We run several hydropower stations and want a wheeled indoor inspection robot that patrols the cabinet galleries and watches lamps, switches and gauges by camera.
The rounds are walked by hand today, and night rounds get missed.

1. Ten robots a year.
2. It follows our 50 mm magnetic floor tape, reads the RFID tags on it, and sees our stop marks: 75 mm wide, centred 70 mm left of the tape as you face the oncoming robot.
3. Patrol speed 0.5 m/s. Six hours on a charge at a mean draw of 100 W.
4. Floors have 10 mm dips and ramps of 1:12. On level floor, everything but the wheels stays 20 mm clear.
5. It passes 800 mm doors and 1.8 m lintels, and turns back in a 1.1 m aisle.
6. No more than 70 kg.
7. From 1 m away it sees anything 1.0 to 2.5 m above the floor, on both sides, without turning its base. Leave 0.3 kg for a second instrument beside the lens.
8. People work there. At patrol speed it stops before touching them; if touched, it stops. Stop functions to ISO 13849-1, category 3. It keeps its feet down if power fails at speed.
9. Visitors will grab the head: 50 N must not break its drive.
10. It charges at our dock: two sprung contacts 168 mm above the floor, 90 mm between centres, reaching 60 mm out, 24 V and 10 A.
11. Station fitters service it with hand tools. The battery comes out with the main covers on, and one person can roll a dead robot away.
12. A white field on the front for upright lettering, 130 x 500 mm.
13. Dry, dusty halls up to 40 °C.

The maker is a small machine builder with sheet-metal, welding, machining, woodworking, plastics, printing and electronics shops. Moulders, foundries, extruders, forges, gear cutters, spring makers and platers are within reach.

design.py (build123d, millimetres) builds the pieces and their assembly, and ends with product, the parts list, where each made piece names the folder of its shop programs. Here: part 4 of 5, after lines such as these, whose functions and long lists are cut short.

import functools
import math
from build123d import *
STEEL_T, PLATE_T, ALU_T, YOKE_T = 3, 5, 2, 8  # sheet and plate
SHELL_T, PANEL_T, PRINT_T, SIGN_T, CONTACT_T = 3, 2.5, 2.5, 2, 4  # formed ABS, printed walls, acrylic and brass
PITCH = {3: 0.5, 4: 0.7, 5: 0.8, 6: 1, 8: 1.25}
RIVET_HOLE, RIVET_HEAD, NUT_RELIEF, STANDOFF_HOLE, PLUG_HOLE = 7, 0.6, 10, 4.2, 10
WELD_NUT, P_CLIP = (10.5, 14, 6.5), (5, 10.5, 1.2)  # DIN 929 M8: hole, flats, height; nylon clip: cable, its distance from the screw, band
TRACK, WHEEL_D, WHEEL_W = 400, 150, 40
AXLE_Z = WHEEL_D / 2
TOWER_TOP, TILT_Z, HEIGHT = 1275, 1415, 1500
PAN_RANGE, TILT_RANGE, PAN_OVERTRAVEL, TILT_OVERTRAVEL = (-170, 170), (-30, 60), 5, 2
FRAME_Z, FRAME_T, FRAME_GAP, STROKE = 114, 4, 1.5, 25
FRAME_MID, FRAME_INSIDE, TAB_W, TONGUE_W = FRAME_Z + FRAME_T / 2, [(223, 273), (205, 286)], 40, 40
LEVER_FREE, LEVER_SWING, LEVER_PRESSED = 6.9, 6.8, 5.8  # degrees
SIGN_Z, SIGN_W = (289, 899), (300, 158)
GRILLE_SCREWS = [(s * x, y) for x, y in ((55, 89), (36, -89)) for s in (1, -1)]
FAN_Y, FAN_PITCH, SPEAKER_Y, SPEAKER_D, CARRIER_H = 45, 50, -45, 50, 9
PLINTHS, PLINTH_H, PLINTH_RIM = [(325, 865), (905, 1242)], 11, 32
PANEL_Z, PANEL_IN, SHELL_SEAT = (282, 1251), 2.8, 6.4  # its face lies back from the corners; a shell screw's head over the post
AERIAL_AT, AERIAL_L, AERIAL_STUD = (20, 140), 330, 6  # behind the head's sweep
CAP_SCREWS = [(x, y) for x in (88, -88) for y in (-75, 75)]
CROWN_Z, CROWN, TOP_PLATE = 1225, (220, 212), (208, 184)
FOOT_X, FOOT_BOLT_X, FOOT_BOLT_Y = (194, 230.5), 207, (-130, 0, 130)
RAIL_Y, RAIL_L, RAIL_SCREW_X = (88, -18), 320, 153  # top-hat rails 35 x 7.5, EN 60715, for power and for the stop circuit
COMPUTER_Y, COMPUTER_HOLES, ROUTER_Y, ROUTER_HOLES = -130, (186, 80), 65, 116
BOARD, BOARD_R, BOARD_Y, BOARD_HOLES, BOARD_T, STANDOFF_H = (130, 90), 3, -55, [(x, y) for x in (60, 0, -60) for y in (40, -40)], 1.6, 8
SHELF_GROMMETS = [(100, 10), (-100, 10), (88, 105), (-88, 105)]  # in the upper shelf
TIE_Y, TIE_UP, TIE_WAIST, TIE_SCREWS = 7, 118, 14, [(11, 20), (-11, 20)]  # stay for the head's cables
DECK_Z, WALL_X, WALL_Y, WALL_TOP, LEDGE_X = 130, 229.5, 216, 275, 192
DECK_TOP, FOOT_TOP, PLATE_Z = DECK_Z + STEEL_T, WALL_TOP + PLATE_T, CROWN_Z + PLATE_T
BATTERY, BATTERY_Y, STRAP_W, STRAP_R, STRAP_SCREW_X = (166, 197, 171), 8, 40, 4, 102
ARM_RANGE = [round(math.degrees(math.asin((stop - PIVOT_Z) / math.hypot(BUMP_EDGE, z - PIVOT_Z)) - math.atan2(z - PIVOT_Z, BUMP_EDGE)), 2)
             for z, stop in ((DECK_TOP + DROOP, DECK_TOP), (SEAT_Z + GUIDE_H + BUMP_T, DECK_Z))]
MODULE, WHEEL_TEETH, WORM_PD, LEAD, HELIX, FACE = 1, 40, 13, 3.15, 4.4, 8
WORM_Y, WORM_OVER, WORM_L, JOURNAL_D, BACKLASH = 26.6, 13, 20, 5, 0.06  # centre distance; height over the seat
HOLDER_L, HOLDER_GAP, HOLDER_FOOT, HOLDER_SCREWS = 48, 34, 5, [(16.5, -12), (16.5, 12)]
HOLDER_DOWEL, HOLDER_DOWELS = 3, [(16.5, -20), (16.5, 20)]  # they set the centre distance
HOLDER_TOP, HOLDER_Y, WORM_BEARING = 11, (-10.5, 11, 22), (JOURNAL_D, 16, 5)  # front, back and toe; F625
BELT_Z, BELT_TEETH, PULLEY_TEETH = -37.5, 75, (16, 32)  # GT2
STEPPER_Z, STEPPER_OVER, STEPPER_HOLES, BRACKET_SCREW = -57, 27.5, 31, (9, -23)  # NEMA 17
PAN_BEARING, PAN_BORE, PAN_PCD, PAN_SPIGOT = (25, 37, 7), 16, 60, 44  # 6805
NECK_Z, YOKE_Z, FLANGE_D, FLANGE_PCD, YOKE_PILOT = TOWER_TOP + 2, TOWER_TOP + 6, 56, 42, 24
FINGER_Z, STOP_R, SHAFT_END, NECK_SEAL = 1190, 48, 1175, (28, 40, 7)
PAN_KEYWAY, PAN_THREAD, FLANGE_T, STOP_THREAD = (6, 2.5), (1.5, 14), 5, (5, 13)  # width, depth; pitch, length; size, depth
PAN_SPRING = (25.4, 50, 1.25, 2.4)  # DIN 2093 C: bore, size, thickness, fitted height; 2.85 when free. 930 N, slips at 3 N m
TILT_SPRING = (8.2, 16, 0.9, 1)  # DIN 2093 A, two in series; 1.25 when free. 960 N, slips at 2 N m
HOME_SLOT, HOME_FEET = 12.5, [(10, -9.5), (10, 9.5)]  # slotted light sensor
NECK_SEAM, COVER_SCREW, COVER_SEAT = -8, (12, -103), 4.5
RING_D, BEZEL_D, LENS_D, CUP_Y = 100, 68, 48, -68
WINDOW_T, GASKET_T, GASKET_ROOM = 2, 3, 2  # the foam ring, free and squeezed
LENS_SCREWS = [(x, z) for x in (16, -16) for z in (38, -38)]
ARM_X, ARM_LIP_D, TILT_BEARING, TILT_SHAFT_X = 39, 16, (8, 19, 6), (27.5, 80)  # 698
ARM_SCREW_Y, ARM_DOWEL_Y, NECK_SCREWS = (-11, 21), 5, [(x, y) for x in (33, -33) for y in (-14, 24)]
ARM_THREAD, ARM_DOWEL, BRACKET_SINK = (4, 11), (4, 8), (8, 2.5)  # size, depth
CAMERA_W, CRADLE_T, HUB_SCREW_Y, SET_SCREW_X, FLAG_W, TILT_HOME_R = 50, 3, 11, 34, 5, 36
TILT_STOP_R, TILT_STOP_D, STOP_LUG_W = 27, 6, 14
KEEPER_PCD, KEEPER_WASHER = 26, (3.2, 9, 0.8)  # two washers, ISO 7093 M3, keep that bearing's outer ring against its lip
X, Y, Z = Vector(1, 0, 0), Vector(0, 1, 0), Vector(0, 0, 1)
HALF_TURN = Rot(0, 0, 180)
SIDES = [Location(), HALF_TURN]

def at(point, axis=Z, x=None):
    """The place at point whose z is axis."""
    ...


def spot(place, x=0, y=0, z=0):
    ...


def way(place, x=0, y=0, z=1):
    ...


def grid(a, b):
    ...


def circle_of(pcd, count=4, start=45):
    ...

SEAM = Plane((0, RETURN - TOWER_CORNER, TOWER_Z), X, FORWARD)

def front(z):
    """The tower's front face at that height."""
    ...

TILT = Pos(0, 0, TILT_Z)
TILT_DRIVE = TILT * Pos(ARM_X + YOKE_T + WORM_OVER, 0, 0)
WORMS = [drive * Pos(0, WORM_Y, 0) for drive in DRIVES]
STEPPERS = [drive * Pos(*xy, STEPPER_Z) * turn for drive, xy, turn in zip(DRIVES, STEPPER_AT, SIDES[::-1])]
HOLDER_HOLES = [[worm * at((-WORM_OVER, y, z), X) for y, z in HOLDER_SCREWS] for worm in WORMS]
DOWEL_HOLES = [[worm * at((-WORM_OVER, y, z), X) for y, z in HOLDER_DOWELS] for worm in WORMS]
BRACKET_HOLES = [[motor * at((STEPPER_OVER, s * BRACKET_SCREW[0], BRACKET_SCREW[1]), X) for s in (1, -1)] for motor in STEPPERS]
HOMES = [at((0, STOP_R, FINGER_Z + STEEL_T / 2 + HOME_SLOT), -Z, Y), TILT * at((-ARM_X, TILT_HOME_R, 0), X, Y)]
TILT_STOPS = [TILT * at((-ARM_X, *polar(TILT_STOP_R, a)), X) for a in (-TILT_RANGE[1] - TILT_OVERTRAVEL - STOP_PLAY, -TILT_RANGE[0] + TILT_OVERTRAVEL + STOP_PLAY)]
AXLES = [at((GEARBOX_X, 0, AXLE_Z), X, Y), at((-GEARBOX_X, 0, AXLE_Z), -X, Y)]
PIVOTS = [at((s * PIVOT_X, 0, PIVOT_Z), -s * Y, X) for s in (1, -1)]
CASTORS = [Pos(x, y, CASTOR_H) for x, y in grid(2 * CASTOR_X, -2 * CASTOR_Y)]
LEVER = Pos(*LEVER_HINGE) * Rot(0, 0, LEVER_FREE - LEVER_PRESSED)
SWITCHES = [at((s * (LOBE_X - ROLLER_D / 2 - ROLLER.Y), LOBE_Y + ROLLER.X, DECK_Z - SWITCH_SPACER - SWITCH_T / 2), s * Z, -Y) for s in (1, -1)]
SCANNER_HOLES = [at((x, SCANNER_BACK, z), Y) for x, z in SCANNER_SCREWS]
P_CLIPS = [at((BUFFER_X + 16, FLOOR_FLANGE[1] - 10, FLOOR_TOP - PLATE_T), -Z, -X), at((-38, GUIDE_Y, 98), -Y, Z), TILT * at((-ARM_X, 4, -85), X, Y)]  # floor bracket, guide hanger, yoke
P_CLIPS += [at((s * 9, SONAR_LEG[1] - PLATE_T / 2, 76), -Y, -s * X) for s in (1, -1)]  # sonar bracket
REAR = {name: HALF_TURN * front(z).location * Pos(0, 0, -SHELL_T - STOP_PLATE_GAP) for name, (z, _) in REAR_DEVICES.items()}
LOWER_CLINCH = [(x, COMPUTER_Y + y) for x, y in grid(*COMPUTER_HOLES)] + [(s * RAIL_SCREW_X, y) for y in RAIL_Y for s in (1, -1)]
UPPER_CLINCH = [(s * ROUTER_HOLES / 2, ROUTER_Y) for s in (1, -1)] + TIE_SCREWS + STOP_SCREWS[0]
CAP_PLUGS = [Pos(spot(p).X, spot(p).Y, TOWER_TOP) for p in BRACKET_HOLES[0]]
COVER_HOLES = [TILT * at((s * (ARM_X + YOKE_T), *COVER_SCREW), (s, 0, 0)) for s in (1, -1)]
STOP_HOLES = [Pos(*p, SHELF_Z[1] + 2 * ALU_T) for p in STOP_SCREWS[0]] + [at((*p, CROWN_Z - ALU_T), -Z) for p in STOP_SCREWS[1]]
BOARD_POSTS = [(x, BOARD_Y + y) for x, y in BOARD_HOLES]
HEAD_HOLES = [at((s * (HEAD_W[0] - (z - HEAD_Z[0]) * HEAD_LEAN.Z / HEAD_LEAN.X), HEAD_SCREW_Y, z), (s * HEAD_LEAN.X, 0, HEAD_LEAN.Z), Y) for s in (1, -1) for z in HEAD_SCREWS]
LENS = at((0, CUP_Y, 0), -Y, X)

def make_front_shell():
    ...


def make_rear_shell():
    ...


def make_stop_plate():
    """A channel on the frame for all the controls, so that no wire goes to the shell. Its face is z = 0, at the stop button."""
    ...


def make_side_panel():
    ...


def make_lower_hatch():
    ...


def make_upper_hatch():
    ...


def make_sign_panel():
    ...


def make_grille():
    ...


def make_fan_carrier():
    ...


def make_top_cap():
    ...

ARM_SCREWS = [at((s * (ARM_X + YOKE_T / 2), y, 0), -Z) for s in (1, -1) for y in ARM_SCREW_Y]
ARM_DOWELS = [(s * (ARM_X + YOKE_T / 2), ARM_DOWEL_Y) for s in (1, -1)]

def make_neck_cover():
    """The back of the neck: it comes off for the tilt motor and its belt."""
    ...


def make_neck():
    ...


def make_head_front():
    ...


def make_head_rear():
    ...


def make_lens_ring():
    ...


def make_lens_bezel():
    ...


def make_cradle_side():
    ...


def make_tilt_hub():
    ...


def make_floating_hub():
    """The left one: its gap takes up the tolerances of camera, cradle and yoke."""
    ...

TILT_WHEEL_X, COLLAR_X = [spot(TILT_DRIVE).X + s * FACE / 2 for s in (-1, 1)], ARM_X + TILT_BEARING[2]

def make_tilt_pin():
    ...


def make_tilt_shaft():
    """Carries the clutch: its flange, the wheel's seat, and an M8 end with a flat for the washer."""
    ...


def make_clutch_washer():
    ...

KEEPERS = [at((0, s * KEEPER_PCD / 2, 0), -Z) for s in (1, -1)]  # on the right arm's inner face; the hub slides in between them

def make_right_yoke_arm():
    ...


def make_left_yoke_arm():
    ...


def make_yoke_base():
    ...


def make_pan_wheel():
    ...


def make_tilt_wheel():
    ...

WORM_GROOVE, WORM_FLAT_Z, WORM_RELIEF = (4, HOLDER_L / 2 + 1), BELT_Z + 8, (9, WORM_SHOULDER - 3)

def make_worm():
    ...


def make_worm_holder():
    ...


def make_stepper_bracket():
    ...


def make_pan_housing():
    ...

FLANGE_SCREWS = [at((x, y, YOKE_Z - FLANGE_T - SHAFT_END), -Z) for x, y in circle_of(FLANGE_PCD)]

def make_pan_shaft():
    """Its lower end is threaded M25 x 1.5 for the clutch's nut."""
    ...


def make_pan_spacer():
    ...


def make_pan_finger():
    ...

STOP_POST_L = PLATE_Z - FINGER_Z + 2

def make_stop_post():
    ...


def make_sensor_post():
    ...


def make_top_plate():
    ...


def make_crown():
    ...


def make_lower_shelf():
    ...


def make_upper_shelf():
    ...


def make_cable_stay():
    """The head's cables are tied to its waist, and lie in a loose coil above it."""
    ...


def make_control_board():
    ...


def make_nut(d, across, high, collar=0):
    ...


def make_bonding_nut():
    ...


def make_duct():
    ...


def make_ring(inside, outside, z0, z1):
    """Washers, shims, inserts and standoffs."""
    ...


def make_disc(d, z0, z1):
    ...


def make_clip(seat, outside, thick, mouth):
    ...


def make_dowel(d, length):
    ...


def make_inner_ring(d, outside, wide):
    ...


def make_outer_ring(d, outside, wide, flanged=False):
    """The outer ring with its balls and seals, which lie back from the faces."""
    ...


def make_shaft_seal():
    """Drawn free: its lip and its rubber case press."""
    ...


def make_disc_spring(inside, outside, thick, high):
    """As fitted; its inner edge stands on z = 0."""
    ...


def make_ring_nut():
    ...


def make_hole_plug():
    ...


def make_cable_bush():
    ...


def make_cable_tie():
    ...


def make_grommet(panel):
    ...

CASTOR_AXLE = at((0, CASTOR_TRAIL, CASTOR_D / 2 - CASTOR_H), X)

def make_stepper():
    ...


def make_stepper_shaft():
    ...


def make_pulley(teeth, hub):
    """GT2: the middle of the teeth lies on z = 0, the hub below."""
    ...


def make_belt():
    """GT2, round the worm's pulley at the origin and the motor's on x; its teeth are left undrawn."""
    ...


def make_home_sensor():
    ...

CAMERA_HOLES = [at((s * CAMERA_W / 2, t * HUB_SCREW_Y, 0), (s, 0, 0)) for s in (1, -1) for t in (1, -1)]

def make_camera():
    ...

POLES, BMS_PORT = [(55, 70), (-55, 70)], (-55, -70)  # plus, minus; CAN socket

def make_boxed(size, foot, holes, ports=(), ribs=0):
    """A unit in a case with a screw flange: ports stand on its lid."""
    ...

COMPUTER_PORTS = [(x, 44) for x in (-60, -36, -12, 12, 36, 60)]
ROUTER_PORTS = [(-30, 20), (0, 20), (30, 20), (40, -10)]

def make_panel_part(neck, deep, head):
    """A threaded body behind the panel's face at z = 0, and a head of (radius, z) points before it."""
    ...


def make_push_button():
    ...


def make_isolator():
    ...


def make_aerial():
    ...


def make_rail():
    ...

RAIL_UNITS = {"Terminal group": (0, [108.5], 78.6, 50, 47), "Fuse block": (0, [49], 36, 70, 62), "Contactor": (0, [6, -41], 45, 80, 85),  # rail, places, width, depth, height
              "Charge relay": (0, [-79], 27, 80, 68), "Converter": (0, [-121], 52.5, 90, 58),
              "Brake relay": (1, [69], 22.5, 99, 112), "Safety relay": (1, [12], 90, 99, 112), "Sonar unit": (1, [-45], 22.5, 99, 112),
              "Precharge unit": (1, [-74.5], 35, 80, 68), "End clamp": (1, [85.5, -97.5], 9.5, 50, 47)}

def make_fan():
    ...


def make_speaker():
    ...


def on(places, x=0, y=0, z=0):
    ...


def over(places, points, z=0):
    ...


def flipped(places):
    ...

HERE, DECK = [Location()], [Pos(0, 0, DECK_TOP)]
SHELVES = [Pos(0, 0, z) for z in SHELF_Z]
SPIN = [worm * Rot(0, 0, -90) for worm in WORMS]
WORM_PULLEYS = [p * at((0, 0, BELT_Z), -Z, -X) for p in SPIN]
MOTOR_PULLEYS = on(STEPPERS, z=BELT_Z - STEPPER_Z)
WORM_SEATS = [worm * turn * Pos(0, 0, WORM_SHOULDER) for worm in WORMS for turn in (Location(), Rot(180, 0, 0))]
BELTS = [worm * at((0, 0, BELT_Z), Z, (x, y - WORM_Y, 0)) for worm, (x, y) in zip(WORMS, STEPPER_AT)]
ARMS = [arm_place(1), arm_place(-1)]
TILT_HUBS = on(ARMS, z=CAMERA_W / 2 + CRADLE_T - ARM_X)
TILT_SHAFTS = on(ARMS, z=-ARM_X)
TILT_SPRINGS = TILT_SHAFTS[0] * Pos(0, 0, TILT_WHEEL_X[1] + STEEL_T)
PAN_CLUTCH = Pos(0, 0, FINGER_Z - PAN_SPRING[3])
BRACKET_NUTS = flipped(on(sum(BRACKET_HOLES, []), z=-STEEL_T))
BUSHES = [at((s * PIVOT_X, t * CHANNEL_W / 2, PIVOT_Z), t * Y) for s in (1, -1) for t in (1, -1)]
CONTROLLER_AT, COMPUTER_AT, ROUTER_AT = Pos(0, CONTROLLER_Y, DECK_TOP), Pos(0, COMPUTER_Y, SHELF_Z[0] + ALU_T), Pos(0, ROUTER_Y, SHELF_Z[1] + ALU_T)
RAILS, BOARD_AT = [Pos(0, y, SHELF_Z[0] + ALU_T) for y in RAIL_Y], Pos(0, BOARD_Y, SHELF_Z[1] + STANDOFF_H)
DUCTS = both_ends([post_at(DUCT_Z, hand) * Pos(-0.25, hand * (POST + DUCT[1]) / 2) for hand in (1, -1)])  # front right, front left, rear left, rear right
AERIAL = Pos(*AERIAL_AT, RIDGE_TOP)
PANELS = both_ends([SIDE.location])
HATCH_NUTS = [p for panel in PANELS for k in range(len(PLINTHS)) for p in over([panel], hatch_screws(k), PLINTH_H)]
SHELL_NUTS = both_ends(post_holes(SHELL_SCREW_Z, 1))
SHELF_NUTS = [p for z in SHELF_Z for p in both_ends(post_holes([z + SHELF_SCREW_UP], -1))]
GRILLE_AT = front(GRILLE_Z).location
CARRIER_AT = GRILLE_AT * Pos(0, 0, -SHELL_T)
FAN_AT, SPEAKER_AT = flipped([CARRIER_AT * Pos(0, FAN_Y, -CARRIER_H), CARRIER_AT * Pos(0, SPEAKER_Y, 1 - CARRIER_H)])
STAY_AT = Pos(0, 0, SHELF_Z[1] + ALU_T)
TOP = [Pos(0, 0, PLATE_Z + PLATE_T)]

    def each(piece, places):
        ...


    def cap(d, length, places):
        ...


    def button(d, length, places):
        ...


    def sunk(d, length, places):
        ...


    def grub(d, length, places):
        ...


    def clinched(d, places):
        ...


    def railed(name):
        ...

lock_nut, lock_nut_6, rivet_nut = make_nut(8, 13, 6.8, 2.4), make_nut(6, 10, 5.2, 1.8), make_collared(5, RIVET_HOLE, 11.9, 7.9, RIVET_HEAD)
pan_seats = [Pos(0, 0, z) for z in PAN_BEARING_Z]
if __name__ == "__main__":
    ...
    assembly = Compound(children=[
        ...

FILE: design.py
        Pos(0, 0, CROWN_Z) * make_crown(),  # Crown-1
        *each(rivet_nut, SHELL_NUTS + SHELF_NUTS),  # Post nut
        *cap(8, 20, over(SIDES, [(FOOT_BOLT_X, y) for y in FOOT_BOLT_Y], FOOT_TOP)),  # Foot bolt
        *each(lock_nut, flipped(over(SIDES, [(FOOT_BOLT_X, y) for y in FOOT_BOLT_Y], WALL_TOP - STEEL_T))),  # Foot nut
        SHELVES[0] * make_lower_shelf(),  # Lower shelf-1
        SHELVES[1] * make_upper_shelf(),  # Upper shelf-1
        *button(5, 16, on(SHELF_NUTS, z=RIVET_HEAD + ALU_T)),  # Shelf screw
        *each(make_grommet(ALU_T), over(SHELVES[1:], SHELF_GROMMETS)),  # Shelf grommet
        *each(make_duct(), DUCTS),  # Duct
        *clinched(4, flipped(over(SHELVES[:1], LOWER_CLINCH) + over(SHELVES[1:], UPPER_CLINCH))),  # Clinch nut
        COMPUTER_AT * make_boxed((170, 110, 48), (200, 100), grid(*COMPUTER_HOLES), COMPUTER_PORTS, 14),  # Computer-1
        *each(make_rail(), RAILS),  # Rail
        ROUTER_AT * make_boxed((100, 70, 26), (128, 30), [(s * ROUTER_HOLES / 2, 0) for s in (1, -1)], ROUTER_PORTS),  # Router-1
        STAY_AT * make_cable_stay(),  # Cable stay-1
        STAY_AT * Pos(0, 0, TIE_UP) * make_cable_tie(),  # Cable tie-1

        *button(4, 8, over(SHELVES[:1], LOWER_CLINCH[:4], ALU_T + 3) + over(SHELVES[:1], LOWER_CLINCH[4:], ALU_T + 1) + over([STAY_AT], UPPER_CLINCH[:2], 3) + over([STAY_AT], TIE_SCREWS, ALU_T) + STOP_HOLES),  # Unit screw
        *railed("Terminal group"),  # Terminal group
        *railed("Fuse block"),  # Fuse block
        *railed("Contactor"),  # Contactor
        *railed("Charge relay"),  # Charge relay
        *railed("Converter"),  # Converter
        *railed("Brake relay"),  # Brake relay
        *railed("Safety relay"),  # Safety relay
        *railed("Sonar unit"),  # Sonar unit
        *railed("Precharge unit"),  # Precharge unit
        *railed("End clamp"),  # End clamp
        *each(make_ring(3, STANDOFF_HOLE, 0, STANDOFF_H), over(SHELVES[1:], BOARD_POSTS)),  # Standoff
        BOARD_AT * make_control_board(),  # Control board-1
        *button(3, 6, over([BOARD_AT], BOARD_HOLES, BOARD_T)),  # Board screw

        *each(make_side_panel(), PANELS),  # Side panel
        *each(make_bonding_nut(), flipped(on(HATCH_NUTS, z=-PANEL_T))),  # Hatch nut
        *each(make_lower_hatch(), on(PANELS, z=PLINTH_H)),  # Lower hatch
        *each(make_upper_hatch(), on(PANELS, z=PLINTH_H)),  # Upper hatch
        *button(5, 16, on(HATCH_NUTS, z=ALU_T)),  # Hatch screw
        *each(make_ring(5.3, 16, 0, 1), on(SHELL_NUTS, z=PANEL_T)),  # Shell pad
        SEAM.location * make_front_shell(),  # Front shell-1
        HALF_TURN * SEAM.location * make_rear_shell(),  # Rear shell-1
        *button(5, 20, on(SHELL_NUTS, z=SHELL_SEAT)),  # Shell screw
        front(SIGN_Z[0]).location * make_sign_panel(),  # Sign panel-1
        GRILLE_AT * make_grille(),  # Grille-1
        CARRIER_AT * make_fan_carrier(),  # Fan carrier-1
        *each(make_ring(4, 5, -6, 0), over([CARRIER_AT], GRILLE_SCREWS) + over([FAN_AT], grid(FAN_PITCH, FAN_PITCH))),  # Carrier insert
        *button(4, 12, over([GRILLE_AT], GRILLE_SCREWS, SHELL_T)),  # Grille screw
        FAN_AT * make_fan(),  # Fan-1
        *cap(4, 30, over([FAN_AT], grid(FAN_PITCH, FAN_PITCH), 25)),  # Fan screw
        FAN_AT * make_disc(60, -CARRIER_H - SHELL_T, -3),  # Fan filter-1
        SPEAKER_AT * make_speaker(),  # Speaker-1
        REAR["stop"] * make_stop_plate(),  # Stop plate-1
        REAR["stop"] * make_panel_part(22, 47, [(14.75, 0), (14.75, 11), (11, 11), (11, 20), (20, 22), (20, 33), (14, 39)]),  # Stop button-1
        REAR["reset"] * make_push_button(),  # Reset button-1
        REAR["brake"] * make_push_button(),  # Brake button-1
        REAR["isolator"] * make_isolator(),  # Isolator-1
        *each(make_nut(22, 27, 3), flipped(on([REAR[name] for name in ("stop", "reset", "brake", "isolator")], z=-ALU_T))),  # Panel nut
        REAR["socket"] * make_panel_part(20, 16, [(11.5, 0), (11.5, 2), (10, 2), (10, 8)]),  # Charge socket-1
        *each(make_nut(20, 23, 3), flipped(on([REAR["socket"]], z=-ALU_T))),  # Socket nut

        Pos(0, 0, PLATE_Z) * make_top_plate(),  # Top plate-1
        Location() * make_top_cap(),  # Top cap-1
        *each(make_hole_plug(), CAP_PLUGS),  # Cap plug
        AERIAL * make_aerial(),  # Aerial-1
        *each(make_nut(AERIAL_STUD, 8, 2), flipped(on([AERIAL], z=-SHELL_T))),  # Aerial nut
        *each(make_ring(5.3, 7, 0, 4), over(TOP, CAP_SCREWS)),  # Cap sleeve
        *cap(5, 16, over(TOP, CAP_SCREWS, 4)),  # Cap screw
        Pos(0, 0, PLATE_Z) * make_pan_housing(),  # Pan housing-1
        *cap(4, 10, over(TOP, circle_of(PAN_PCD), 6)),  # Housing screw
        *each(make_outer_ring(*PAN_BEARING), pan_seats),  # Pan bearing outer
        *each(make_inner_ring(*PAN_BEARING), pan_seats),  # Pan bearing inner
        pan_seats[0] * Pos(0, 0, PAN_BEARING[2]) * make_pan_spacer(),  # Pan spacer-1
        pan_seats[1] * Pos(0, 0, PAN_BEARING[2]) * make_shaft_seal(),  # Neck seal-1
        Pos(0, 0, SHAFT_END) * make_pan_shaft(),  # Pan shaft-1
        Pos(0, 0, YOKE_Z + 3) * make_cable_bush(),  # Cable bush-1
        Pos(0, 0, PLATE_Z - WORM_OVER) * make_pan_wheel(),  # Pan wheel-1
        Pos(0, 0, FINGER_Z) * make_pan_finger(),  # Pan finger-1
        PAN_CLUTCH * make_disc_spring(*PAN_SPRING),  # Pan disc spring-1
        *each(make_ring_nut(), flipped([PAN_CLUTCH])),  # Pan nut
        Pos(0, -STOP_R, PLATE_Z - STOP_POST_L) * make_stop_post(),  # Stop post-1
        *cap(5, 16, on(TOP, y=-STOP_R)),  # Stop post screw
        HOMES[0] * make_sensor_post(),  # Sensor post-1
        *each(make_home_sensor(), HOMES),  # Home sensor
        *cap(3, 35, over(HOMES[:1], HOME_FEET, 3)),  # Pan sensor screw
        *button(3, 10, over(HOMES[1:], HOME_FEET, 3)),  # Tilt sensor screw

        *each(make_worm_holder(), WORMS),  # Worm holder
        *cap(4, 10, on(sum(HOLDER_HOLES, []), z=HOLDER_FOOT)),  # Holder screw
        *each(make_dowel(HOLDER_DOWEL, 10), on(sum(DOWEL_HOLES, []), z=HOLDER_FOOT - 10)),  # Holder dowel
        *each(make_worm(), SPIN),  # Worm
        *each(make_outer_ring(*WORM_BEARING, True), WORM_SEATS),  # Worm bearing outer
        *each(make_inner_ring(*WORM_BEARING), WORM_SEATS),  # Worm bearing inner
        *each(make_clip(WORM_GROOVE[0], 9, 0.7, 3.3), on(WORM_SEATS, z=WORM_BEARING[2])),  # Worm clip
        *each(make_pulley(PULLEY_TEETH[1], 16), WORM_PULLEYS),  # Worm pulley
        *each(make_pulley(PULLEY_TEETH[0], 14), MOTOR_PULLEYS),  # Motor pulley
        *grub(3, 5, [p * at((0, 7, -8), Y) for p in WORM_PULLEYS + MOTOR_PULLEYS]),  # Pulley screw
        *each(make_belt(), BELTS),  # Belt
        *each(make_stepper_bracket(), STEPPERS),  # Stepper bracket
        *clinched(4, BRACKET_NUTS),  # Bracket nut
        *each(make_stepper(), STEPPERS),  # Stepper
        *each(make_stepper_shaft(), STEPPERS),  # Stepper shaft
        *button(3, 6, over(STEPPERS, grid(STEPPER_HOLES, STEPPER_HOLES), STEEL_T)),  # Stepper screw
        *button(4, 10, on(BRACKET_HOLES[0], z=PLATE_T) + on(BRACKET_HOLES[1], z=YOKE_T - BRACKET_SINK[1])),  # Bracket screw

        Pos(0, 0, YOKE_Z) * make_yoke_base(),  # Yoke base-1
        *sunk(4, 12, [Pos(0, 0, SHAFT_END) * p for p in FLANGE_SCREWS]),  # Flange screw
        *each(make_dowel(4, 12), over(HERE, ARM_DOWELS, YOKE_Z + YOKE_T - 6)),  # Arm dowel
        ARMS[0] * make_right_yoke_arm(),  # Right yoke arm-1
        ARMS[1] * make_left_yoke_arm(),  # Left yoke arm-1
        *button(4, 16, [Pos(0, 0, YOKE_Z) * p for p in ARM_SCREWS]),  # Arm screw
        *each(make_dowel(TILT_STOP_D, 24), on(TILT_STOPS, z=-10.5)),  # Tilt stop
        *each(make_outer_ring(*TILT_BEARING), ARMS),  # Tilt bearing outer
        *each(make_inner_ring(*TILT_BEARING), ARMS),  # Tilt bearing inner
        *each(make_ring(*KEEPER_WASHER[:2], 0, KEEPER_WASHER[2]), [ARMS[0] * p for p in KEEPERS]),  # Keeper washer
        *button(3, 6, on([ARMS[0] * p for p in KEEPERS], z=KEEPER_WASHER[2])),  # Keeper screw
        TILT * make_neck(),  # Neck-1
        *sunk(4, 12, flipped(over(HERE, NECK_SCREWS, NECK_Z))),  # Neck screw
        TILT * make_neck_cover(),  # Neck cover-1
        *button(4, 12, on(COVER_HOLES, z=COVER_SEAT)),  # Cover screw

        *each(make_cradle_side(), [TILT, TILT * Rot(0, 180, 0)]),  # Cradle side
        TILT * make_camera(),  # Camera-1
        TILT_HUBS[0] * make_tilt_hub(),  # Tilt hub-1
        TILT_HUBS[1] * make_floating_hub(),  # Floating hub-1
        *button(3, 10, over(TILT_HUBS, [(s * HUB_SCREW_Y, 0) for s in (1, -1)], 3)),  # Camera screw
        TILT_SHAFTS[0] * make_tilt_shaft(),  # Tilt shaft-1
        TILT_SHAFTS[1] * make_tilt_pin(),  # Tilt pin-1
        TILT_DRIVE * at((0, 0, 0), X, Y) * make_tilt_wheel(),  # Tilt wheel-1
        TILT_SHAFTS[0] * Pos(0, 0, TILT_WHEEL_X[1]) * make_clutch_washer(),  # Clutch washer-1
        *each(make_disc_spring(*TILT_SPRING), [TILT_SPRINGS, *flipped(on([TILT_SPRINGS], z=2 * TILT_SPRING[3]))]),  # Tilt disc spring
        *each(lock_nut, on([TILT_SPRINGS], z=2 * TILT_SPRING[3])),  # Tilt nut
        *grub(4, 5, [TILT * Pos(s * SET_SCREW_X, 0, 8.5) for s in (1, -1)]),  # Tilt set screw
        TILT * make_head_front(),  # Head front-1
        TILT * make_head_rear(),  # Head rear-1
        TILT * LENS * make_lens_ring(),  # Lens ring-1
        TILT * LENS * make_lens_bezel(),  # Lens bezel-1
        TILT * LENS * make_ring(34, LENS_D + 4, 0, GASKET_T),  # Window gasket-1
        TILT * LENS * make_disc(LENS_D + 4, GASKET_ROOM, GASKET_ROOM + WINDOW_T),  # Window-1
        *each(make_ring(3, 4, -4, 0), flipped(over([TILT * LENS], LENS_SCREWS)) + on([TILT * p for p in HEAD_HOLES], z=-PRINT_T)),  # Head insert
        *button(3, 10, flipped(over([TILT * LENS], LENS_SCREWS, -PRINT_T - CRADLE_T))),  # Lens screw
        *button(3, 6, [TILT * p for p in HEAD_HOLES]),  # Head screw
    ])

    def n(name, *numbers):
        """Names of copies: n("Axle", 1, 2)."""
        return [f"{name}-{k}" for k in numbers or (1,)]

    def run(name, last, first=1):
        return n(name, *range(first, last + 1))

    def xyz(v):
        return [round(c, 3) + 0.0 for c in Vector(v)]

    def made(name, material, finish, **more):
        return {name: {"folder": name.lower().replace(" ", "_"), "material": material, "finish": finish, **more}}

    def unit(bought, material, finish, grams, *threads, **more):
        return {"bought": bought, "material": material, "finish": finish, "grams": grams, **({"threads": list(threads)} if threads else {}), **more}

    def thread(d, place, z0, z1, male=False, pitch=None):
        return {"male": male, "d": d, "pitch": pitch or PITCH[d], "from": xyz(spot(place, z=z0)), "to": xyz(spot(place, z=z1))}

    FINE = {6: 0.75, 18: 1, 20: 1, 22: 1.5}

    def panel_part(bought, finish, grams, d, deep):
        return unit(bought, "PA6", finish, grams, thread(d, Location(), 0, -deep, True, FINE[d]))

    def panel_nut(d, high, grams):
        return unit(f"panel nut M{d} x {FINE[d]}, {high} high", "brass", "nickel", grams, thread(d, Location(), 0, high, pitch=FINE[d]))

    STEEL, ALUMINIUM, SHEET_ALUMINIUM = "mild steel S235", "aluminium 6061-T6", "aluminium 5052-H32"
    ORANGE, BLACK, WHITE, FRAME = "#e2591e paint", "#17191b paint", "#e4e4ea paint", "#2b2d30 paint"
    GEARMOTOR_NAME = "brushless gear motor 24 V 60 W 3000 rpm, planetary gearbox 40:1, spring brake 0.12 N m, encoder"
    STEPPER_NAME = "hybrid stepper motor NEMA 17 with plug socket, 0.26 N m, 1 A a phase, for 24 V drivers"
    CASTOR_NAME = "apparatus castor with swivel plate, polyurethane wheel 75, for 75 kg"
    BUFFER_NAME = "rubber buffer mount 20 M6, stud 18 mm and tapped hole"
    SWITCH_NAME = "snap-action limit switch, V3 size, with a hinged roller lever, 5 A 250 V"

    pieces = {}
    for names, material, finish in [
        ("Chassis, Castor riser, Pivot lug, Guide hanger, Swing arm, Drive bracket, Spring seat, Sonar bracket", STEEL, FRAME),
        ("Foot bar, Apron, Right post, Left post, Crown", STEEL, BLACK),
        ("Wheel washer, Stepper bracket, Pan finger, Clutch washer", STEEL, "zinc steel"),
        ("Floor bracket", STEEL, "#1d1f45 paint"),
        ("Axle, Tilt shaft, Tilt pin", "steel C45", "blackened steel"),
        ("Worm", "steel C45", "steel"),
        ("Axle spacer", "free-cutting steel 11SMnPb30", "blackened steel"),
        ("Pivot pin, Spring guide, Stop post", "free-cutting steel 11SMnPb30", "zinc steel"),
        ("Axle housing, Wheel, Top plate, Pan housing, Pan spacer, Pan shaft, Worm holder, Yoke base, Right yoke arm, Left yoke arm, Tilt hub, Floating hub", ALUMINIUM, "aluminium"),
        ("Bumper frame, Battery tray, Battery strap, Lower shelf, Upper shelf, Cable stay, Cradle side", SHEET_ALUMINIUM, "aluminium"),
        ("Skirt", SHEET_ALUMINIUM, ORANGE),
        ("Stop plate", SHEET_ALUMINIUM, "#f2c200 paint"),
        ("Lower hatch, Upper hatch", SHEET_ALUMINIUM, "#dccfcd paint"),
        ("Pan wheel, Tilt wheel", "phosphor bronze", "bronze"),
        ("Charging plate", "brass C260", "brass"),
        ("Wheel spring, Bumper spring", "spring steel", "steel"),
        ("Glide", "acetal (POM)", "white plastic"),
        ("Battery pad", "foam", "black rubber"),
        ("Front shell, Rear shell, Side panel", "ABS", ORANGE),
        ("Front band, Rear band, Band lip", "ABS", "#17191b plastic"),
        ("Grille", "ABS", "#ececee plastic"),
        ("Sign panel", "acrylic", "#e4e4ea plastic"),
        ("Top cap, Head front, Head rear", "PA12", ORANGE),
        ("Neck, Neck cover", "PA12", BLACK),
        ("Lens ring", "PA12", "#b9ad9c paint"),
        ("Lens bezel", "PA12", WHITE),
        ("Fan carrier, Sensor post, Spring cage, Dock carrier", "PA12", "white plastic"),
        ("Right lamp lens, Left lamp lens", "PETG", "white plastic"),
        ("Control board", "FR4", "green plastic"),
    ]:
        for name in names.split(", "):
            pieces |= made(name, material, finish)
    for names, standard in [
        ("Wheel screw", "ISO7380 M8x20"), ("Castor bolt", "ISO7380 M8x16"), ("Gearbox screw", "ISO4762 M6x25"), ("Glide screw", "ISO4762 M6x40"), ("Strap screw, Pole screw", "ISO4762 M6x12"),
        ("Glide nut, Stud nut", "ISO7040 M6"), ("Switch nut", "ISO10511 M3"), ("Strap nut, Band nut", "CLINCH M6"), ("Skirt nut", "CLINCH M5"), ("Floor bracket screw", "ISO7380 M6x8"),
        ("Stop bolt", "ISO4017 M8x100"), ("Foot bolt", "ISO4762 M8x20"), ("Stop nut, Foot nut, Tilt nut", "ISO7040 M8"), ("Band screw", "ISO7380 M6x12"), ("Band washer, Glide washer", "ISO7089 M6"),
        ("Scanner screw, Skirt screw, Sonar bracket screw", "ISO7380 M5x10"), ("Hatch screw, Shelf screw", "ISO7380 M5x16"), ("Shell screw", "ISO7380 M5x20"), ("Cap screw, Stop post screw", "ISO4762 M5x16"),
        ("Guide screw, Fan screw", "ISO4762 M4x30"), ("Tag screw", "ISO7380 M4x20"), ("Floor sensor screw, Sonar screw", "ISO7380 M4x25"), ("Deck screw, Unit screw, Clip screw", "ISO7380 M4x8"),
        ("Grille screw, Cover screw", "ISO7380 M4x12"), ("Bracket screw", "ISO7380 M4x10"), ("Arm screw", "ISO7380 M4x16"), ("Housing screw, Holder screw", "ISO4762 M4x10"),
        ("Contact screw, Neck screw, Flange screw", "ISO10642 M4x12"), ("Contact nut", "ISO4032 M4"), ("Tilt set screw", "ISO4026 M4x5"),
        ("Switch screw", "ISO4762 M3x30"), ("Pan sensor screw", "ISO4762 M3x35"), ("Board screw, Stepper screw, Head screw, Keeper screw", "ISO7380 M3x6"),
        ("Tilt sensor screw, Camera screw, Lens screw", "ISO7380 M3x10"), ("Pulley screw", "ISO4026 M3x5"),
        ("Carrier insert", "INSERT M4x6"), ("Head insert", "INSERT M3x4"), ("Clinch nut, Deck nut, Bracket nut", "CLINCH M4"), ("Standoff", "STANDOFF M3x8"),
        ("Arm dowel", "ISO2338 4x12"), ("Holder dowel", "ISO2338 3x10"), ("Pivot clip", "DIN6799 6"), ("Worm clip", "DIN6799 4"),
        ("Axle bearing outer, Axle bearing inner", "BEARING 6204"), ("Pan bearing outer, Pan bearing inner", "BEARING 6805"), ("Tilt bearing outer, Tilt bearing inner", "BEARING 698"),
    ]:
        pieces |= {name: {"bought": standard} for name in names.split(", ")}
    for name in ("Skirt screw", "Shell screw", "Hatch screw", "Grille screw"):
        pieces[name]["finish"] = "zinc steel"
    pieces["Pan shaft"]["threads"] = [thread(PAN_BEARING[0], Location(), 0, PAN_THREAD[1], True, PAN_THREAD[0])]
    pieces["Tilt shaft"]["threads"] = [thread(TILT_BEARING[0], Location(), TILT_SHAFT_X[1], TILT_WHEEL_X[1] + STEEL_T, True)]
    pieces |= {
        "Wheel gearbox": unit(GEARMOTOR_NAME, "steel", "steel", 900),
        "Gearbox shaft": unit(GEARMOTOR_NAME, "steel", "steel", 30),
        "Wheel motor": unit(GEARMOTOR_NAME, "steel", "black paint", 750),
        "Wheel brake": unit(GEARMOTOR_NAME, "steel", "zinc steel", 350),
        "Wheel encoder": unit(GEARMOTOR_NAME, "ABS", "black plastic", 40),
        "Tyre": unit("polyurethane tyre 150 x 40, bore 130", "rubber", "black rubber", 210),
        "Wheel key": unit("parallel key DIN 6885 A 6 x 6 x 18", "steel", "steel", 5),
        "Lock washer": unit("wedge-locking washer pair M8, 8.7 x 13.5 x 2.5", "steel", "zinc steel", 1.5),
        "Tilt stop": unit("hardened dowel pin 6 m6 x 24, ISO 8734", "steel", "steel", 5.3),
        "Cap sleeve": unit("steel spacer sleeve 5.3 x 7 x 4", "steel", "zinc steel", 0.5),
        "Cap plug": unit("hole plug 10 mm, flat head 13, panel 0.8 to 3.2", "PA6", "black plastic", 0.5),
        "Shell pad": unit("self-adhesive rubber washer 5.3 x 16 x 1", "rubber EPDM", "black rubber", 0.2),
        "Cable tie": unit("cable tie 3.6 x 140, nylon, 180 N", "PA6", "white plastic", 0.7, flexible=True),
        "Cable bush": unit("slit rubber cable insert 16 x 8, holes 3, 4 and 5", "rubber NBR", "black rubber", 1.6),  # drawn without its slits
        "Pole lug": unit("bare ring terminal 6 mm2, M6", "copper", "tin", 2.1),
        "Contact lug": unit("bare ring terminal 2.5 mm2, M4", "copper", "tin", 1.2),
        "Castor plate": unit(CASTOR_NAME, "zinc steel", "zinc steel", 153),
        "Castor fork": unit(CASTOR_NAME, "zinc steel", "zinc steel", 194),
        "Castor wheel": unit(CASTOR_NAME, "PA6", "dark grey plastic", 87),
        "Pivot bush": unit("flanged composite bush 8 x 10 x 5.5, flange 15", "bronze", "bronze", 2),
        "Stop washer": unit("large washer ISO 7093 M8", "zinc steel", "zinc steel", 6),
        "Keeper washer": unit("large washer ISO 7093 M3", "zinc steel", "zinc steel", 0.35),
        "Bump stop": unit("rubber washer 7.8 x 20 x 4, 70 Shore A", "rubber NBR", "black rubber", 1.4),
        "Castor nut": unit("hexagon weld nut DIN 929 M8", "steel", "steel", 6, thread(8, Location(), WELD_NUT[2], -0.9)),
        "Wave washer": unit("wave spring washer for bearing 6204, 46.6 x 39.2 x 0.6, 90 N", "spring steel", "steel", 2.3, flexible=True),
        "Switch spacer": unit("aluminium spacer 3.2 x 7 x 9", "aluminium", "aluminium", 0.7),
        "Cable clip": unit("nylon P-clip 5 mm, 10 wide, M4, black", "PA6", "black plastic", 0.6, flexible=True),
        "Duct": unit("self-adhesive wiring duct 20 x 25 with lid, 200 long", "PVC", "grey plastic", 28),  # drawn shut
        "Deck grommet": unit("rubber grommet for a 35 mm hole, bore 28, 3 mm panel", "rubber", "black rubber", 4),
        "Shelf grommet": unit("rubber grommet for a 35 mm hole, bore 28, 2 mm panel", "rubber", "black rubber", 4),
        "Buffer stud": unit(BUFFER_NAME, "zinc steel", "zinc steel", 8.6, thread(6, Location(), 0, -18, True)),
        "Long buffer": unit(BUFFER_NAME, "rubber", "black rubber", 6),
        "Buffer nut": unit(BUFFER_NAME, "zinc steel", "zinc steel", 6, thread(6, Location(), 0, -6)),
        "Post nut": unit("knurled blind rivet nut M5, reduced head, sheet 0.5-3, steel", "zinc steel", "zinc steel", 1.6, thread(5, Location(), -6.4, -11.9)),
        "Hatch nut": unit("bonding nut M5 on a perforated plate 23 x 1.2", "zinc steel", "zinc steel", 4.5, thread(5, Location(), 0, 5.2)),
        "Guide sensor": unit("magnetic guide sensor 24 V 1 W, 1 mm resolution, CAN", "aluminium", "black paint", 250),
        "Tag reader": unit("RFID tag reader 24 V 1 W", "ABS", "black plastic", 90),
        "Floor sensor": unit("floor mark sensor 24 V 0.5 W", "ABS", "#c9c9d8 plastic", 70),
        "Obstacle sensor": panel_part("photoelectric obstacle sensor M18, 24 V 0.5 W, 1 m", "black plastic", 30, 18, 30),
        "Obstacle sensor nut": panel_nut(18, 4, 8),
        "Scanner": unit("safety laser scanner 24 V 6 W, 270 degrees, protective field 5 m, switched field sets, two OSSD outputs and two warning outputs", "aluminium", "black paint", 500,
                        *[thread(5, p, 0, -8) for p in SCANNER_HOLES]),
        "Sonar head": unit("ultrasonic sensor head for a safety evaluation unit, beam 34 x 10 degrees, with lead and plug", "PBT-GF30", "black plastic", 25),
        "Safety edge": unit("self-adhesive safety edge ISO 13856-2, 16 x 15 x 272, trips at 2 mm, overtravel 7 mm, 8k2 end resistor, lead with M8 plug", "rubber EPDM", "black rubber", 55),
        "Bumper switch": unit(SWITCH_NAME, "PBT-GF30", "black plastic", 6.1),
        "Switch lever": unit(SWITCH_NAME, "stainless steel 304", "steel", 0.8),
        "Wheel controller": unit("two-channel brushless motor controller 24 V, 2 x 10 A, separate logic supply, quick-stop and speed-limit inputs, encoder loop-through, CAN", "aluminium", "black paint", 400),
        "Sensor hub": unit("junction box with terminal blocks and CAN input-output module, 24 V 2 A, seven M8 sockets", "PA6", "dark grey plastic", 110),
        "Battery": unit("LiFePO4 battery 24 V 30 Ah with BMS protection, thermistor, CAN port and handles", "ABS", "#26354a plastic", 7500, *[thread(6, Pos(*p, BATTERY[2]), 4, -8) for p in POLES]),
        "Main fuse": unit("terminal fuse 30 A 58 V with holder", "copper", "red plastic", 60),
        "Lamp module": unit("LED lamp module 24 V 1 W, white", "PC", "white plastic", 14),
        "Computer": unit("fanless industrial computer 12 V 25 W", "aluminium", "dark grey paint", 1300),
        "Router": unit("industrial Wi-Fi router 12 V 5 W, with a passive PoE port", "aluminium", "dark grey paint", 260),
        "Aerial": unit("Wi-Fi whip aerial 330 long, with a bulkhead stud and coaxial lead", "stainless steel 304", "black paint", 30, thread(AERIAL_STUD, Location(), 0, -10, True, FINE[AERIAL_STUD])),
        "Aerial nut": panel_nut(AERIAL_STUD, 2, 0.5),
        "Rail": unit(f"top-hat rail EN 60715 35 x 7.5, {RAIL_L} long", "zinc steel", "zinc steel", 105),
        "Terminal group": unit("rail terminal blocks 6 mm2 41 A, six, and a fuse terminal 15 A, with end plate and end clamps", "PA6", "grey plastic", 150),
        "Fuse block": unit("rail fuse block with a minus bar, four ways, 15 A, 5 A, 3 A and 3 A", "PA6", "light grey plastic", 120),
        "Contactor": unit("DC contactor 25 A, coil 24 V, forced contacts with a mirror contact", "PA6", "light grey plastic", 380),
        "Safety relay": unit("configurable emergency stop safety relay 24 V 6 W: 20 inputs with manual or automatic reset, also for safety edges; 6 safe outputs with delay, 8 signal outputs, "
                             "speed monitor for two encoders, CAN", "PA6", "yellow plastic", 520),
        "Brake relay": unit("safety contact expansion relay 24 V 6 A, two forced contacts in series in each path, feedback contact", "PA6", "yellow plastic", 170),
        "Sonar unit": unit("safety ultrasonic evaluation unit 24 V 3 W for two heads, category 3, protective and warning field, two OSSD outputs", "PA6", "yellow plastic", 200),
        "Precharge unit": unit("precharge relay module 24 V, forced contacts, 22 ohm resistor", "PA6", "light grey plastic", 110),
        "End clamp": unit("end clamp for top-hat rail, 9.5 wide", "PA6", "grey plastic", 14),
        "Charge relay": unit("charge relay 24 V 16 A in its rail socket", "PA6", "blue plastic", 110),
        "Converter": unit("DC-DC converter 24 V to 12 V 60 W", "PA6", "dark grey plastic", 220),
        "Fan": unit("axial fan 60 x 60 x 25, 24 V 2 W", "PBT-GF30", "black plastic", 60),
        "Fan filter": unit("fan filter mat 60 x 9", "foam", "white plastic", 1),
        "Speaker": unit("small loudspeaker 50 x 18, 8 ohm, 2 W", "steel", "black paint", 45),
        "Stop button": panel_part("emergency stop button 22 mm, 40 mm head, twist release, 2 NC, 24 V 3 A", "red plastic", 55, 22, 15),
        "Reset button": panel_part("push button 22 mm, 1 NO, 24 V 3 A", "blue plastic", 30, 22, 15),
        "Brake button": panel_part("push button 22 mm, 2 NO, 24 V 3 A", "black plastic", 35, 22, 15),
        "Isolator": panel_part("battery isolator switch 22 mm, 48 V 50 A", "red plastic", 110, 22, 15),
        "Panel nut": panel_nut(22, 3, 6),
        "Charge socket": panel_part("circular panel socket 20 mm, 4 shrouded female poles, 20 A", "nickel", 22, 20, 10),
        "Socket nut": panel_nut(20, 3, 3.6),
        "Neck seal": unit("rotary shaft seal 28 x 40 x 7, type A", "rubber NBR", "black rubber", 5),
        "Pan disc spring": unit("disc spring DIN 2093 C, 50 x 25.4 x 1.25, 1550 N", "spring steel", "blackened steel", 14),
        "Tilt disc spring": unit("disc spring DIN 2093 A, 16 x 8.2 x 0.9, 1010 N", "spring steel", "blackened steel", 1),
        "Pan nut": unit("self-locking slotted ring nut GUK M25 x 1.5", "zinc steel", "zinc steel", 42, thread(PAN_BEARING[0], Location(), 0, 10.5, pitch=PAN_THREAD[0])),
        "Home sensor": unit("slotted light sensor 5 V, slot 5", "PBT-GF30", "black plastic", 4),
        "Worm bearing outer": unit("flanged ball bearing F625ZZ 5 x 16 x 5", "bearing steel", "steel", 4),
        "Worm bearing inner": unit("flanged ball bearing F625ZZ 5 x 16 x 5", "bearing steel", "steel", 1),
        "Worm pulley": unit("flanged GT2 pulley with hub, 32 teeth, 5 mm bore", "aluminium", "aluminium", 11, thread(3, at((0, 0, -8), Y), 2.5, 8)),
        "Motor pulley": unit("flanged GT2 pulley with hub, 16 teeth, 5 mm bore", "aluminium", "aluminium", 4, thread(3, at((0, 0, -8), Y), 2.5, 7)),
        "Belt": unit(f"timing belt GT2, 6 wide, endless, {2 * BELT_TEETH} long, {BELT_TEETH} teeth", "rubber", "black rubber", 1.2, flexible=True),  # drawn without its teeth
        "Stepper": unit(STEPPER_NAME, "steel", "black paint", 216, *[thread(3, Pos(*p), 0, -4.5) for p in grid(STEPPER_HOLES, STEPPER_HOLES)]),
        "Stepper shaft": unit(STEPPER_NAME, "steel", "steel", 4),
        "Camera": unit("zoom block network camera 12 V 4 W, 10 x optical, 1080p", "aluminium", "black paint", 240, *[thread(3, p, 0, -7) for p in CAMERA_HOLES]),
        "Window": unit("coated glass disc 52 x 2", "glass", "black glass", 11),
        "Window gasket": unit("closed-cell EPDM foam ring 34 x 52 x 3", "foam", "black rubber", 0.6),
    }

    def wheel_body(k):
        return [*n("Axle", k), *n("Axle bearing inner", 2 * k - 1, 2 * k), *n("Axle spacer", 2 * k - 1, 2 * k), *[f"{name}-{k}" for name in ("Wheel key", "Wheel", "Tyre", "Wheel washer", "Lock washer", "Wheel screw", "Gearbox shaft")]]

    def arm_body(k):
        single = ("Swing arm", "Drive bracket", "Spring seat", "Spring guide", "Stop bolt", "Stop washer", "Stop nut", "Axle housing", "Wave washer", "Wheel gearbox", "Wheel motor", "Wheel brake", "Wheel encoder")
        return [*[f"{name}-{k}" for name in single], *n("Pivot bush", 2 * k - 1, 2 * k), *n("Bump stop", k, k + 2), *n("Axle bearing outer", 2 * k - 1, 2 * k), *run("Gearbox screw", 4 * k, 4 * k - 3)]

    CORNERS = ["front right", "rear right", "front left", "rear left"]

    def worm_body(k):
        return [*n("Worm", k), *n("Worm bearing inner", 2 * k - 1, 2 * k), *n("Worm clip", 2 * k - 1, 2 * k), *n("Worm pulley", k), *n("Pulley screw", k)]

    def rotor_body(k):
        return [*n("Stepper shaft", k), *n("Motor pulley", k), *n("Pulley screw", k + 2)]

    bodies = {
        "chassis": n("Chassis"),
        "right arm": arm_body(1),
        "left arm": arm_body(2),
        "right wheel": wheel_body(1),
        "left wheel": wheel_body(2),
        **{f"{corner} {body}": n(name, k) for k, corner in enumerate(CORNERS, 1) for body, name in (("fork", "Castor fork"), ("castor", "Castor wheel"))},
        "bumper": [*n("Bumper frame"), *run("Skirt", 2), *run("Skirt nut", 12), *run("Skirt screw", 12), *n("Front band"), *n("Rear band"), *run("Band nut", 8), *run("Band washer", 8), *run("Band screw", 8),
                   *run("Band lip", 2), *run("Safety edge", 4), *n("Right lamp lens"), *n("Left lamp lens"), *run("Lamp module", 2),
                   *n("Floor bracket"), *n("Floor sensor"), *run("Floor sensor screw", 2), *n("Cable clip"), *n("Clip screw"),
                   *[copy for name in ("Buffer stud", "Long buffer", "Buffer nut", "Floor bracket screw", "Stud nut") for copy in run(name, 3)]],
        "right lever": n("Switch lever", 1),
        "left lever": n("Switch lever", 2),
        "neck": [*n("Pan shaft"), *run("Pan bearing inner", 2), *n("Pan spacer"), *n("Pan wheel"), *n("Pan finger"), *n("Pan disc spring"), *n("Pan nut"), *n("Yoke base"), *run("Flange screw", 4),
                 *n("Cable bush"), *n("Neck cover"), *run("Cover screw", 2), *n("Bracket nut", 3, 4), *n("Holder dowel", 3, 4), *n("Cable clip", 3), *n("Clip screw", 3),
                 *run("Arm dowel", 2), *n("Right yoke arm"), *n("Left yoke arm"), *run("Arm screw", 4), *run("Tilt stop", 2), *run("Tilt bearing outer", 2), *n("Neck"), *run("Neck screw", 4),
                 *run("Keeper washer", 2), *run("Keeper screw", 2),
                 *n("Home sensor", 2), *run("Tilt sensor screw", 2), *n("Worm holder", 2), *n("Holder screw", 3, 4), *n("Worm bearing outer", 3, 4), *n("Belt", 2),
                 *n("Stepper bracket", 2), *n("Stepper", 2), *run("Stepper screw", 8, 5), *n("Bracket screw", 3, 4)],
        "head": [*run("Cradle side", 2), *n("Camera"), *n("Tilt hub"), *n("Floating hub"), *run("Camera screw", 4), *n("Tilt shaft"), *n("Tilt pin"), *run("Tilt bearing inner", 2), *run("Tilt set screw", 2),
                 *n("Tilt wheel"), *n("Clutch washer"), *run("Tilt disc spring", 2), *n("Tilt nut"),
                 *n("Head front"), *n("Head rear"), *n("Lens ring"), *n("Lens bezel"), *n("Window gasket"), *n("Window"), *run("Head insert", 8), *run("Lens screw", 4), *run("Head screw", 4)],
        "pan worm": worm_body(1),
        "pan rotor": rotor_body(1),
        "tilt worm": worm_body(2),
        "tilt rotor": rotor_body(2),
    }

    def joined(how, copies, to):
        """Each copy to one piece, or to its own of a list."""
        return [[a, b, how] for a, b in zip(copies, to * len(copies) if len(to) == 1 else to, strict=True)]

    def twice(copies, times=2):
        return [c for c in copies for _ in range(times)]

    POSTS = ["Right post-1", "Left post-1", "Right post-2", "Left post-2"]
    UNDER_DECK = [*run("Castor riser", 4), *run("Pivot lug", 2), *run("Guide hanger", 2)]

    ON_RAILS = [[copy for name, (rail, places, *_) in RAIL_UNITS.items() if rail == k for copy in run(name, len(places))] for k in (0, 1)]
    BANDS = ["Front band-1", "Rear band-1"]
    joins = [
        *joined("weld", UNDER_DECK, n("Chassis")), *joined("weld", run("Castor nut", 16), twice(run("Castor riser", 4), 4)),  # MIG fillets
        *joined("weld", run("Drive bracket", 2) + run("Spring seat", 2), run("Swing arm", 2) * 2), *joined("weld", run("Spring seat", 2), run("Drive bracket", 2)),
        *joined("weld", POSTS, n("Foot bar", 1, 2, 2, 1)), *joined("weld", POSTS, n("Crown")),  # TIG fillets, in a jig
        *joined("weld", twice(run("Apron", 2)), run("Foot bar", 2) * 2),
        *joined("crimp", run("Post nut", 24), twice(POSTS, 4) + POSTS * 2),  # set by a bulge behind the wall, which is not drawn
        *joined("press", run("Axle bearing inner", 4), twice(run("Axle", 2))),
        *joined("press", run("Pan bearing outer", 2) + n("Neck seal"), n("Pan housing")),
        *joined("press", run("Tilt bearing outer", 2), ["Right yoke arm-1", "Left yoke arm-1"]),
        *joined("press", run("Worm bearing outer", 4), twice(run("Worm holder", 2))), *joined("press", n("Cable bush"), n("Pan shaft")),
        *joined("press", run("Pivot bush", 4), twice(run("Swing arm", 2))), *joined("press", run("Holder dowel", 4), twice(["Top plate-1", "Right yoke arm-1"])),
        *joined("press", run("Skirt nut", 12) + run("Band nut", 8), n("Bumper frame")), *joined("press", run("Arm dowel", 2), n("Yoke base")), *joined("press", run("Tilt stop", 2), n("Left yoke arm")),
        *joined("press", run("Clinch nut", 8), n("Lower shelf")), *joined("press", run("Clinch nut", 14, 9) + run("Standoff", 6), n("Upper shelf")),
        *joined("press", run("Deck nut", 12) + run("Strap nut", 2), n("Chassis")), *joined("press", run("Bracket nut", 4), twice(run("Stepper bracket", 2))),
        *joined("press", run("Carrier insert", 8), n("Fan carrier")), *joined("press", run("Head insert", 8), twice(["Lens ring-1", "Head front-1"], 4)),  # knurled, and melted in hot
        *joined("glue", run("Tyre", 2), run("Wheel", 2)), *joined("glue", n("Sign panel"), n("Front shell")), *joined("glue", n("Battery pad"), n("Battery strap")),
        *joined("glue", ["Right lamp lens-1", "Left lamp lens-1"], n("Front band")), *joined("glue", run("Lamp module", 2), ["Right lamp lens-1", "Left lamp lens-1"]),
        *joined("glue", run("Band lip", 2), BANDS), *joined("glue", run("Safety edge", 4), twice(BANDS)),  # ABS cement with a fillet inside; foam tape
        *joined("glue", run("Hatch nut", 16), twice(run("Side panel", 2), 8)), *joined("glue", run("Duct", 4), POSTS),  # methacrylate; foam tape
        *joined("glue", n("Speaker"), n("Fan carrier")), *joined("glue", n("Fan carrier"), n("Front shell")),
        *joined("glue", run("Shell pad", 16), twice(n("Side panel", 1, 2, 2, 1), 4)), ["Cable tie-1", "Cable stay-1", "tie"],
        *joined("snap", ON_RAILS[0], n("Rail", 1)), *joined("snap", ON_RAILS[1], n("Rail", 2)),
        *joined("snap", run("Deck grommet", 4), n("Chassis")), *joined("snap", run("Shelf grommet", 4), n("Upper shelf")),
        *joined("snap", run("Worm clip", 4), twice(run("Worm", 2))), *joined("snap", run("Pivot clip", 2), run("Pivot pin", 2)), *joined("snap", run("Cap plug", 2), n("Top cap")),
    ]

    def hinge(name, parent, moves, place, **more):
        return {"name": name, "type": "hinge", "on": parent, "moves": moves, "at": xyz(spot(place)), "axis": xyz(way(place)), **more}

    joints = [
        *[joint for side, s, pivot, switch in zip(("right", "left"), (1, -1), PIVOTS, SWITCHES) for joint in (
            hinge(f"{side} suspension", "chassis", f"{side} arm", pivot, range=list(ARM_RANGE)),
            hinge(f"{side} wheel", f"{side} arm", f"{side} wheel", at((s * TRACK / 2, 0, AXLE_Z), X)),
            hinge(f"{side} lever", "chassis", f"{side} lever", switch * LEVER, range=[LEVER_PRESSED - LEVER_SWING, LEVER_PRESSED]))],
        *[joint for corner, place in zip(CORNERS, CASTORS) for joint in (
            hinge(f"{corner} swivel", "chassis", f"{corner} fork", place, holds_by="load"),
            hinge(f"{corner} castor", f"{corner} fork", f"{corner} castor", place * CASTOR_AXLE))],
        {"name": "bumper", "type": "slide", "on": "chassis", "moves": "bumper", "at": [0, 0, FRAME_MID], "axis": [0, 1, 0], "range": [-STROKE, STROKE]},
        hinge("pan", "chassis", "neck", Pos(0, 0, TOWER_TOP), range=list(PAN_RANGE)),
        hinge("tilt", "neck", "head", at((0, 0, TILT_Z), -X), range=list(TILT_RANGE)),
        hinge("pan worm", "chassis", "pan worm", WORMS[0]),
        hinge("pan rotor", "chassis", "pan rotor", STEPPERS[0]),
        hinge("tilt worm", "neck", "tilt worm", WORMS[1]),
        hinge("tilt rotor", "neck", "tilt rotor", STEPPERS[1]),
    ]
    couples = [couple for k, axis in enumerate(("pan", "tilt"), 1) for couple in (
        {"follows": f"{axis} worm", "drive": axis, "ratio": WHEEL_TEETH, "between": [f"Worm-{k}", f"{axis.title()} wheel-1"]},
        {"follows": f"{axis} rotor", "drive": f"{axis} worm", "between": [f"Motor pulley-{k}", f"Worm pulley-{k}"], "belt": f"Belt-{k}"})]

    # ---- Order of assembly. Set screws, and screws in metal threads without a lock nut, take medium thread locker; those that touch ABS take none.
    def put(copies, direction=None, travel=40):
        return {"put": [copies] if isinstance(copies, str) else copies, **({"from": xyz(direction), "travel": travel} if direction is not None else {})}

    def along(copies, places, travel=40, sign=1):
        """One step for each copy, along the z of its place."""
        return [put(copy, way(place) * sign, travel) for copy, place in zip(copies, places, strict=True)]

    def group(name, *steps):
        return {"group": name, "steps": list(steps)}

    def bearing(name, k):
        return [f"{name} bearing outer-{k}", f"{name} bearing inner-{k}"]

    def drive_steps(k):
        out, a, b = way(AXLES[k - 1]), 2 * k - 1, 2 * k
        return [group(f"gearmotor {k}", put([f"{name}-{k}" for name in ("Wheel gearbox", "Gearbox shaft", "Wheel motor", "Wheel brake", "Wheel encoder")])),
                group(f"wheel {k}", put(f"Wheel-{k}"), put(f"Tyre-{k}", out, 50)),
                group(f"arm {k}", put(f"Swing arm-{k}"), put(f"Drive bracket-{k}", out), put(f"Spring seat-{k}", -Z), *along(n("Pivot bush", a, b), BUSHES[a - 1:b], 15),
                      put(f"Spring guide-{k}", Z, 20), put(f"Stop bolt-{k}", -Z, 110), put(f"Bump stop-{k}", Z, 55), put(f"Wheel spring-{k}", Z, 100)),
                group(f"drive {k}", put(f"Axle housing-{k}"), put(bearing("Axle", b), -out, 50), put(f"Axle spacer-{a}", -out), put(bearing("Axle", a), -out), put(f"Axle-{k}", -out, 80),
                      put(f"Wave washer-{k}", -out, 15), put(f"@arm {k}", -out), put(f"@gearmotor {k}", -out, 170), put(run("Gearbox screw", 4 * k, 4 * k - 3), -out), put(f"Axle spacer-{b}", out),
                      put(f"Wheel key-{k}", Y, 15), put(f"@wheel {k}", out, 60), put(f"Wheel washer-{k}", out), put(f"Lock washer-{k}", out), put(f"Wheel screw-{k}", out)),
                put(f"@drive {k}", -Z, 170), put(f"Pivot pin-{k}", -Y, 130), put(f"Pivot clip-{k}", -Z, 20),
                *[put(copy, Z) for copy in (f"Bump stop-{k + 2}", f"Stop washer-{k}", f"Stop nut-{k}")]]

    def castor_steps(k):
        return [put([f"Castor {name}-{k}" for name in ("plate", "fork", "wheel")], -Z), put(run("Castor bolt", 4 * k, 4 * k - 3), -Z, 20)]

    def clip_steps(k):
        return along([f"Cable clip-{k}", f"Clip screw-{k}"], [P_CLIPS[k - 1]] * 2, 15)

    def worm_unit(k):
        up = way(WORMS[k - 1])
        return group(f"worm unit {k}", put(f"Worm holder-{k}"), put(f"Worm-{k}", up, 80), put(bearing("Worm", 2 * k - 1), up, 15), put(bearing("Worm", 2 * k), -up, 30),
                     put(n("Worm clip", 2 * k - 1, 2 * k), way(WORMS[k - 1], -1, 0, 0), 15), put(f"Worm pulley-{k}", -up, 25), put(f"Pulley screw-{k}", way(SPIN[k - 1], 0, 1, 0), 15))

    def stepper_unit(k):
        up = way(STEPPERS[k - 1])
        return group(f"stepper unit {k}", put(f"Stepper bracket-{k}"), put(n("Bracket nut", 2 * k - 1, 2 * k), way(BRACKET_NUTS[2 * k - 1]), 10),
                     put([f"Stepper-{k}", f"Stepper shaft-{k}"], -up), put(run("Stepper screw", 4 * k, 4 * k - 3), up, 15),
                     put(f"Motor pulley-{k}", up, 25), put(f"Pulley screw-{k + 2}", way(STEPPERS[k - 1], 0, 1, 0), 15))

    def belt(k):
        return {"put": n("Belt", k), "in_place": "wound"}  # slipped over both pulleys while the motor's bracket is slack

    BACKWARD = way(REAR["stop"])
